**Kick-off: 384-well storage plate**

Compound-library and screening labs need a single-use plate with 384 square, V-bottomed deep wells of 120 µL. They fill it by pipette or robot, seal it, stack it, freeze it and spin it. Plan for 500,000 a year.

**Wells**
- 120 µL must stand at least 0.5 mm below the rim. 100 µL of water must freeze without its ice touching the closure.
- A centred tip must find the last 3 µL. The fill must be visible from outside.
- Adhesive film and heat-sealed foil need at least 0.7 mm of flat land between wells.

**Fits existing equipment (ANSI/SLAS 1 to 4)**
- Footprint 127.76 x 85.48 mm, ±0.25 mm, unbroken all round. Height 14.1 to 14.6 mm.
- Foot flange 2.41 ±0.38 mm high, reaching at least 1.27 mm beyond the body.
- Body above the flange 122.5 to 124.5 mm by 80.5 to 82.3 mm, for grippers and lids.
- 24 columns by 16 rows at 4.5 mm pitch. A1 is centred 12.13 mm from the left edge and 8.99 mm from the back.

**Handling**
- At most 55 g empty.
- Grippers squeeze opposite sides with 20 N.
- Sealed plates stack with closures up to 0.3 mm thick. No edge may sit more than 1 mm out of line.
- Users must see which way round the plate lies.
- Heat sealers press with 1.5 kN. They support the plate on a centred, rigid pad of 120 x 78 mm that stands 3 mm proud.
- Full plates are spun at up to 4,000 x g in carriers with a bare flat floor.

**Environment**
- Storage at -80 °C, and steam at 121 °C when empty.
- Contents are water, ethanol and DMSO. The outside is wiped with bleach.

We are a cleanroom plastics moulder. Budget for one single-cavity tool that opens in a straight line, and for no assembly labour.

The designer's answer:

**1. What governs the plate**

The standards fix the outline and the well grid. Depth, land width and plastic then compete for the same 4.5 mm pitch and 14.4 mm height.

Three loads matter:
- **Spin:** a full plate weighs 49 g + 384 x 0.12 g = 95 g, so 4,000 x g makes it press down with 3.7 kN. DMSO is a tenth denser and makes that 3.9 kN.
- **Heat sealer:** 1.5 kN on the rims, taken by a pad below.
- **Gripper:** 20 N on a side wall.

**2. One moulding with shared well walls**

A well block clipped into a separate frame would need assembly labour, which we don't have. Everything is therefore one piece.

Separate tubes hanging from a deck also lose. Two 0.6 mm walls already use 1.2 mm of the pitch, while the mouths chosen below leave only 0.8 mm between them. Shared walls give a stiff honeycomb and the sealing land at once.

**3. Square wells, 3.7 mm at the mouth**

- **Land:** 4.5 - 3.7 = 0.8 mm between wells. The outer wells have a wall of about 1 mm outside them.
- **Depth:** 11.85 mm, with 1° of draft a side. The mean section of 12.0 mm² x 11.85 mm is 142 µL. Less 8 µL taken up by the V, the brim volume is about 134 µL.
- **Round wells:** they would need a mouth of about 3.9 mm to reach 120 µL at the brim. That leaves 0.6 mm of land and no headroom.
- **More draft:** 2° a side would release more easily, but cuts the brim volume to about 121 µL.
- **Corners:** a 0.5 mm radius, because sharp corners draw liquid up towards the seal.

**4. A shallow V, repeated underneath**

The V is a 110° cone with a 0.4 mm blunt tip. In it, 3 µL stands about 1 mm deep on the axis. Spread over a flat floor of 10.6 mm² it would be 0.3 mm deep. A 60° cone would gather liquid better, but takes about 12 µL more and leaves too little headroom at 120 µL.

The underside repeats the cone, so the floor is 0.75 mm thick at the tip and about 0.84 mm on the slopes. A plain flat underside at tip level would leave thick plastic round every cone.

**5. Where the pressing loads land**

The rim grid stands 0.3 mm above the deck, so a sealing head presses on the lands and not on the border. Each of the grid's corners has a small round lobe.

Each well ends below in a 1.2 mm flat, 1.8 mm above the bench. Together the flats give 384 x 1.13 = 434 mm². The sealer loads them to 1,500 / 434 = 3.5 MPa, against a yield of roughly 30 MPa for polypropylene.

The flats must meet the pad first. The ribs therefore stop at 2.0 mm, 0.2 mm higher, and slope up to the block. The skirt is 121.5 x 79.2 mm inside at that level, so the 120 x 78 mm pad enters.

**6. A hollow border with 16 ribs**

Filling the space between block and skirt would add about 14 g and take the plate past 55 g. An open channel is left instead, about 3 mm wide on the long sides and 6 mm at the ends. Deck, skirt and foot are about 1.3 mm thick.

Ribs bridge the channel in line with well walls: five on each long side and three on each end. They taper from 1.2 to 1.0 mm. That is more than the usual half to two-thirds of the skirt's thickness, so the first mouldings must be checked for sink marks.

The widest unsupported stretch of skirt is 26 mm, on the ends. With its ends held and the full 13 mm height working, 20 N gives 20 x 26 / 8 = 65 N·mm. Over a section modulus of 3.7 mm³ that is about 18 MPa. A narrow gripper pad would raise it.

**7. Stacking over a sealed plate**

A 1.0 mm recess inside the foot takes the deck of the plate below. The skirt's step lands on that deck, giving a stack pitch of 13.1 mm. The upper flats then sit at 13.1 + 1.8 = 14.9 mm, which is 0.5 mm above the lower rims. Deeper wells would use up this gap.

Six nubs centre the deck with 0.21 mm of play a side. Their lowest 0.25 mm is a lead-in. Above it they are nearly upright, so a side push does not lift the plate.

**8. Orientation without breaking the flange**

A notch in the foot would spoil the nest fit. Two corners of the body are cut instead, at P1 and P24, with legs of about 8 mm. Each cut ends on a shelf 7 mm up, so the lower skirt and the flange stay whole.

**9. Material**

Medical-grade polypropylene, uncoloured, is milky but translucent, so the fill should show through thin walls. It bears DMSO, ethanol and bleach, and its rating covers 121 °C steam when empty and unloaded. Polystyrene is clearer but softens below 121 °C. Polycarbonate bears the heat, but DMSO attacks it.

**Making it**

- **Tool:** one cavity, parted at the foot's resting face. At an assumed 25 s a shot, 500,000 plates take about 3,500 machine hours of the year's 8,760, so one cavity is enough.
- **Moving half:** 384 tapered core pins, each about three widths long, plus the outside of the skirt.
- **Fixed half:** the underside. The channel widens downward, so its steel blades pull straight out.
- **Gate:** one, in the middle of the underside at a crossing of four well walls, which is thick. The farthest corner is 76 mm away in plan. From an end gate it would be 134 mm, with a scar on the flange.
- **Scar:** cut back into a dimple 2 mm wide and 0.6 mm deep, clear of rims, wells and foot.
- **Ejection:** the block shrinks onto the pins, and a stripper plate pushes on the whole rim grid of about 2,800 mm². This avoids ejector-pin marks on the sealing land.

**From press to bag**

There are no bought parts and nothing to assemble.

1. A robot removes the moulding.
2. The sprue is cut back under suction, with the wells shielded.
3. The plate cools lying flat.
4. It is inspected for short cones, pinholes and flash.
5. Plates are stacked and bagged. Samples are gauged after shrinkage has settled.

**Check against the brief**

| Target | Verdict |
|---|---|
| 120 µL, 0.5 mm below rim | Met: about 1.1 mm |
| 100 µL frozen | Met: 109 µL of ice, about 1.9 mm below the rim |
| Last 3 µL | Met: about 1 mm deep on the axis |
| Visible fill | To be tested: the plastic is milky, and from the side the skirt covers the wells |
| Land 0.7 mm | Met: 0.8 mm |
| Footprint, height | Met as designed: 127.76 x 85.48 x 14.4 mm; mouldings to be gauged |
| Flange | Met: 2.41 mm high, 1.78 mm reach, of which about 1.2 mm is flat between the edge radii |
| Body | Met: 123.7 x 81.4 mm at the deck, 124.1 x 81.8 mm at the flange |
| Well grid | Met: A1 at 12.13 and 8.99 mm, pitch 4.5 mm |
| 55 g | Met: 49 g |
| 20 N grip | To be tested: about 18 MPa estimated |
| Stacking | Met: 0.2 mm left over a 0.3 mm closure; the nubs limit any edge to about 0.6 mm out of line, even with the plate twisted |
| Orientation | Met: two cut corners |
| Sealer, 1.5 kN | Met: 3.5 MPa on the flats |
| 4,000 x g on a bare floor | Missed: 30 to 38 MPa estimated, against a yield of roughly 30 MPa |
| -80 °C | Not shown: polypropylene is brittle at this temperature; storage of full plates and knocks while frozen to be tested |
| 121 °C | To be tested: may warp, so empty and unloaded only |
| Contents and wiping | Met by the material |
| One straight-pull tool, no assembly | Met |

The spin is the main weakness. On a bare floor the frame carries the plate until the middle wells sag 1.8 mm and land, at an estimated 2,300 x g. At 4,000 x g I estimate 30 to 38 MPa in ribs and skirt, which is at or above yield. Lower flats would land sooner, but would take the stacking gap.

The border must therefore be strengthened before release, so that a plate full of DMSO bears 4,000 x g on a bare floor with margin. Still to be worked out are the number and thickness of the ribs and the section of the skirt, with the middle wells landed and within the 6 g left below 55 g. The model still has the border without this strengthening.

Until then, full plates should be spun with a 1.8 mm pad under the wells; up to what speed they can do without it is still to be worked out. With DMSO at 4,000 x g, the flats then see 3,910 / 434 = 9.0 MPa. Both cases need a spin test.

Two smaller limits remain. Water wells filled to 120 µL should not be frozen under film, because the ice would stand only about 0.3 mm below the rim. The deck also carries no row or column lettering.

design.py (build123d, millimetres) builds the pieces and their assembly, and ends with product, the parts list, where each made piece names the folder of its shop programs. Its other words: order: each copy with the way it comes from, and how far; yearly: how many are made in a year; spec: the ratings, loads, sizes and flows of such a product.

FILE: design.py
"""384-well storage plate with square V-bottom wells of 120 microlitres: one polypropylene moulding."""
from math import radians, tan

from build123d import *


# Frame
LENGTH, WIDTH, CORNER_R = 127.76, 85.48, 3.18  # ANSI/SLAS 1 footprint
HEIGHT = 14.4  # ANSI/SLAS 2, over the rims
FLANGE_H, LEDGE = 2.41, 1.8  # ANSI/SLAS 3 short flange
SKIRT_L, SKIRT_W, SKIRT_R = LENGTH - 2 * LEDGE, WIDTH - 2 * LEDGE, 1.6
RIM_H = 0.3  # sealing rims above the deck
LOBE_D = 2.2  # round lobes at the four corners of the rims
DECK_Z = HEIGHT - RIM_H
KEY, SHELF_Z = 8.7, 7  # cut corners at P1 and P24, and the shelves that they end on
WALL, EDGE_R = 1.3, 0.3  # deck, skirt and foot, which carry the full plate in a centrifuge
DRAFT = 1  # degrees

# Wells
COLUMNS, ROWS, PITCH = 24, 16, 4.5  # ANSI/SLAS 4: centred, so A1 is 12.13 from the left and 8.99 from the back
MOUTH, MOUTH_R = 3.7, 0.5
BLOCK_WALL = 1  # outside the outer wells
WELL_DEPTH = 11.85  # takes 130 microlitres, or 120 as ice, 0.3 under the rim
CONE_SLOPE, TIP_D = 35, 0.4  # V-bottom of 110 degrees
FLOOR = 0.75  # under the tip of the V
PAD_D = 1.2  # flat under each well, which bears on a carrier's floor or a sealer's adaptor
BOTTOM_Z = HEIGHT - WELL_DEPTH
BLOCK_L = (COLUMNS - 1) * PITCH + MOUTH + 2 * BLOCK_WALL
BLOCK_W = (ROWS - 1) * PITCH + MOUTH + 2 * BLOCK_WALL
PAD_Z, BLOCK_Z = BOTTOM_Z - FLOOR, 2.7
STUB_D = 4  # blank of the cone under each well
DIMPLE_D, DIMPLE_H = 2, 0.6  # the gate's scar, sunk into the middle crossing under the block

# Ribs, in line with the well walls
SIDE_RIBS, SIDE_RIB_PITCH = 5, 5 * PITCH
END_RIBS, END_RIB_PITCH = 3, 6 * PITCH
RIB_ROOT, RIB_DRAFT, RIB_R = 1.2, 0.5, 0.25
RIB_Z = 2  # the ribs end above the flats of the wells, so a support of any size meets the wells first
RIB_RELIEF = 35  # slope of their ends up to the block

# Stacking
RECESS_H = 1  # takes the deck of the plate below, whose rims stay 0.5 under the wells
NUB_H, NUB_R = 0.5, 8  # centre that deck in the recess
NUB_LEAD = 0.25  # lead-in at the foot of the nubs, which are upright above it


def slope(angle):
    return tan(radians(angle))


def level(z):
    return Plane.XY.offset(z)


def tapered_prism(length, width, radius, top, bottom):
    """Round-cornered prism that narrows downward by the draft."""
    with BuildPart() as part:
        with BuildSketch(level(top)):
            Rectangle(length, width)
        extrude(amount=bottom - top)
        draft(faces().filter_by(Plane.XY, reverse=True), level(top), -DRAFT)
        fillet(edges().filter_by(Plane.XY, reverse=True), radius)
    return part.part


def body():
    """Deck and skirt with the two cut corners, and the well block that hangs in them."""
    block = tapered_prism(BLOCK_L, BLOCK_W, MOUTH_R + BLOCK_WALL, DECK_Z, BLOCK_Z)
    with BuildPart() as part:
        with BuildSketch(level(RECESS_H)):
            RectangleRounded(SKIRT_L, SKIRT_W, SKIRT_R)
        extrude(amount=DECK_Z - RECESS_H, taper=DRAFT)
        with BuildSketch(level(DECK_Z)):
            with Locations((-SKIRT_L / 2, -SKIRT_W / 2), (SKIRT_L / 2, -SKIRT_W / 2)):
                RegularPolygon(KEY, 4)
        extrude(amount=SHELF_Z - DECK_Z, taper=DRAFT, mode=Mode.SUBTRACT)
        offset(amount=-WALL, openings=faces().sort_by(Axis.Z)[0], kind=Kind.INTERSECTION)
        add(block)
        # Blends round the deck, the cut corners and the shelves
        fillet([edge for edge in edges() if edge.bounding_box().min.Z > SHELF_Z - WALL / 2], EDGE_R)
        # The block's top stands above the deck as the sealing rims
        with BuildSketch(level(DECK_Z)):
            RectangleRounded(BLOCK_L, BLOCK_W, MOUTH_R + BLOCK_WALL)
            with GridLocations(BLOCK_L, BLOCK_W, 2, 2):
                Circle(LOBE_D / 2)
        extrude(amount=RIM_H, taper=DRAFT)
    return part.part


def flange():
    """Stepped foot, with the stacking recess and its six nubs."""
    nub_offset = NUB_R - NUB_H - WALL
    nubs = [(x, y) for x in (-SIDE_RIB_PITCH, SIDE_RIB_PITCH) for y in (-WIDTH / 2 - nub_offset, WIDTH / 2 + nub_offset)]
    nubs += [(-LENGTH / 2 - nub_offset, 0), (LENGTH / 2 + nub_offset, 0)]
    with BuildPart() as nub:
        with BuildSketch():
            Circle(NUB_R)
        extrude(amount=RECESS_H, taper=-DRAFT)
        chamfer(edges().sort_by(Axis.Z)[0], NUB_LEAD)
    with BuildPart() as recess:
        with BuildSketch():
            RectangleRounded(LENGTH - 2 * WALL, WIDTH - 2 * WALL, CORNER_R - WALL)
        extrude(amount=RECESS_H, taper=DRAFT)
        with Locations(nubs):
            add(nub.part, mode=Mode.SUBTRACT)
        fillet(edges().group_by(Axis.Z)[-1], RIB_R)
    with BuildPart() as part:
        with BuildSketch():
            RectangleRounded(LENGTH, WIDTH, CORNER_R)
        extrude(amount=FLANGE_H, taper=DRAFT)
        fillet(edges().group_by(Axis.Z)[-1], EDGE_R)
        add(recess.part, mode=Mode.SUBTRACT)
        with BuildSketch(level(RECESS_H)):
            RectangleRounded(SKIRT_L - WALL, SKIRT_W - WALL, SKIRT_R - WALL / 2)
        extrude(amount=FLANGE_H, mode=Mode.SUBTRACT)
    return part.part


def ribs():
    """Webs between skirt and well block, which tie the foot of the skirt to the block."""
    height = DECK_Z - WALL / 2 - RIB_Z
    spread = 2 * (BLOCK_Z - RIB_Z) / slope(RIB_RELIEF) - BLOCK_WALL
    with BuildPart() as part:
        for plane, count, pitch, span in [(Plane.XZ, SIDE_RIBS, SIDE_RIB_PITCH, SKIRT_W),
                                          (Plane.YZ, END_RIBS, END_RIB_PITCH, SKIRT_L)]:
            with BuildSketch(plane):
                with Locations((0, RIB_Z + height / 2)), GridLocations(pitch, 0, count, 1):
                    Trapezoid(RIB_ROOT, height, 90 - RIB_DRAFT, rotation=180)
            extrude(amount=(span - WALL) / 2, both=True)
        with BuildSketch(level(RIB_Z)):
            Rectangle(BLOCK_L + spread, BLOCK_W + spread)
        extrude(amount=BLOCK_Z - RIB_Z, taper=90 - RIB_RELIEF, mode=Mode.SUBTRACT)
    return part.part


def v_bottom(blank, tip_d, tip_z):
    """The blank, pointed to a cone that opens upward from a blunt tip on its lower face."""
    flank = [(r, tip_z + (r - tip_d / 2) * slope(CONE_SLOPE)) for r in (tip_d / 4, PITCH / 2)]
    with BuildPart() as waste:
        with BuildSketch(Plane.XZ):
            Polygon(flank[0], (PITCH / 2, tip_z - FLOOR), flank[1], align=None)
        revolve(axis=Axis.Z)
    with BuildPart() as part:
        add(blank)
        add(waste.part.transform_geometry(Matrix()), mode=Mode.SUBTRACT)  # an exact cone, held as a spline face
    return part.part


def make_plate():
    well = v_bottom(tapered_prism(MOUTH, MOUTH, MOUTH_R, HEIGHT, BOTTOM_Z), TIP_D, BOTTOM_Z)
    with BuildPart() as stub:
        with BuildSketch(level(PAD_Z)):
            Circle(STUB_D / 2)
        extrude(amount=BLOCK_Z - PAD_Z)
    well_tip = v_bottom(stub.part, PAD_D, PAD_Z)  # repeats the V under the block for an even floor
    with BuildPart() as plate:
        add(body())
        add(flange())
        fillet(edges(Select.NEW), EDGE_R)
        add(ribs())
        fillet([edge for edge in edges(Select.NEW) if edge.center().Z > SHELF_Z], RIB_R)
        with Locations((0, 0, BLOCK_Z + DIMPLE_H / 2)):
            Cone(DIMPLE_D / 2, 0, DIMPLE_H, mode=Mode.SUBTRACT)
        with GridLocations(PITCH, PITCH, COLUMNS, ROWS):
            add(well_tip)
            add(well, mode=Mode.SUBTRACT)
    return plate.part


if __name__ == "__main__":
    assembly = Compound(children=[
        Location((0, 0, 0)) * make_plate(),  # Plate-1
    ])

# Handling
GRAMS = 49
WELL_UL = {"most": 130, "working": 120, "frozen under film": 110, "under a mat": 30}  # microlitres a well; 95 fit under a mat's plugs
FILL_GRAMS = COLUMNS * ROWS * WELL_UL["working"] / 1000
EMPTY_N, FULL_N = GRAMS * 0.00981, (GRAMS + FILL_GRAMS) * 0.00981
RCF = 4000  # on a bare flat carrier the middle wells land from about 2300 and the frame nears yield at 4000; a pad under the wells relieves it
ON_SKIRT = [0, -SKIRT_W / 2, (FLANGE_H + DECK_Z) / 2]
ON_A1 = [-(COLUMNS - 1) * PITCH / 2, (ROWS - 1) * PITCH / 2, HEIGHT]


def act(name, mate, by, curve, source):
    """A step of routine work in which the plate is gripped by its skirt."""
    return {"act": name, "mate": mate, "from": 0, "to": curve[-1][0], "grip": "Plate-1", "at": ON_SKIRT,
            "by": [by], "curve": curve, "source": source}


def act_on_wells(name, mate, by, curve, source):
    """A step in which the plate is held down and the mate is worked on its wells."""
    return {"act": name, "mate": mate, "from": 0, "to": curve[-1][0], "hold": "Plate-1", "at": ON_A1,
            "by": [by], "curve": curve, "source": source}


product = {
    "name": "384-well square V-bottom storage plate, 120 µL",
    "yearly": 500000,
    "pieces": {"Plate": {"folder": "plate", "material": "PP medical", "finish": "clear"}},  # milky translucent
    "order": [{"put": ["Plate-1"]}],
    "spec": {
        "size": [LENGTH, WIDTH, HEIGHT],
        "grams": GRAMS,
        "mates": [["Plate-1", "SBS plate"], ["Plate-1", "SBS top"], ["Plate-1", "wells 384"]],
        "wetted": ["Plate-1"],
        "meets": ["water", "ethanol", "DMSO", "bleach", "autoclave"],
        "range_c": [-80, 121],  # 121 is the resin's rating, autoclaved empty and unloaded
        "well_ul": WELL_UL,
        "rcf": RCF,
        "loads": [
            {"on": "Plate-1", "newtons": RCF * FULL_N, "way": [0, 0, -1]},  # own weight in a centrifuge, borne by the flange and the middle wells
            {"on": "Plate-1", "newtons": 1470, "way": [0, 0, -1]},  # heat sealer on the rims, borne by its adaptor under the wells
            {"on": "Plate-1", "newtons": 20, "way": [0, 1, 0], "at": ON_SKIRT},  # gripper
        ],
        "acts": [
            act("plate grip", "robot gripper", "stiffness of the ribbed skirt", [[0, 0], [0.1, 15]], "usual value"),
            act("lift", "bench", "weight", [[0, EMPTY_N], [30, EMPTY_N]], "worked"),
            act("plate in nest", "SBS nest", "the nest's spring on the flange",
                [[0, 0], [1.5, 5], [FLANGE_H, 2], [3, 2]], "usual value"),
            act_on_wells("tips into wells", "tip 10", "nothing until the tip meets the V",
                         [[0, 0], [WELL_DEPTH - 0.15, 0], [WELL_DEPTH - 0.1, 1]], "estimated"),
            act_on_wells("press film on", "sealing film", "adhesive", [[0, 0], [0.1, 30]], "estimated"),
            act_on_wells("press mat in", "sealing mat", "silicone plugs, a column at a time, over the fill for a mat",
                         [[0, 0], [1, 25], [3, 15]], "estimated"),
            act("stack", "SBS plate", "weight", [[0, -FULL_N], [RECESS_H, -FULL_N]], "worked"),
            act("load centrifuge carrier", "SBS nest", "weight", [[0, -FULL_N], [20, -FULL_N]], "worked"),
            act_on_wells("seal peel", "sealing film", "adhesive",
                         [[0, 0], [5, 12], [BLOCK_L - 5, 8], [BLOCK_L, 0]], "usual value"),
        ],
    },
}
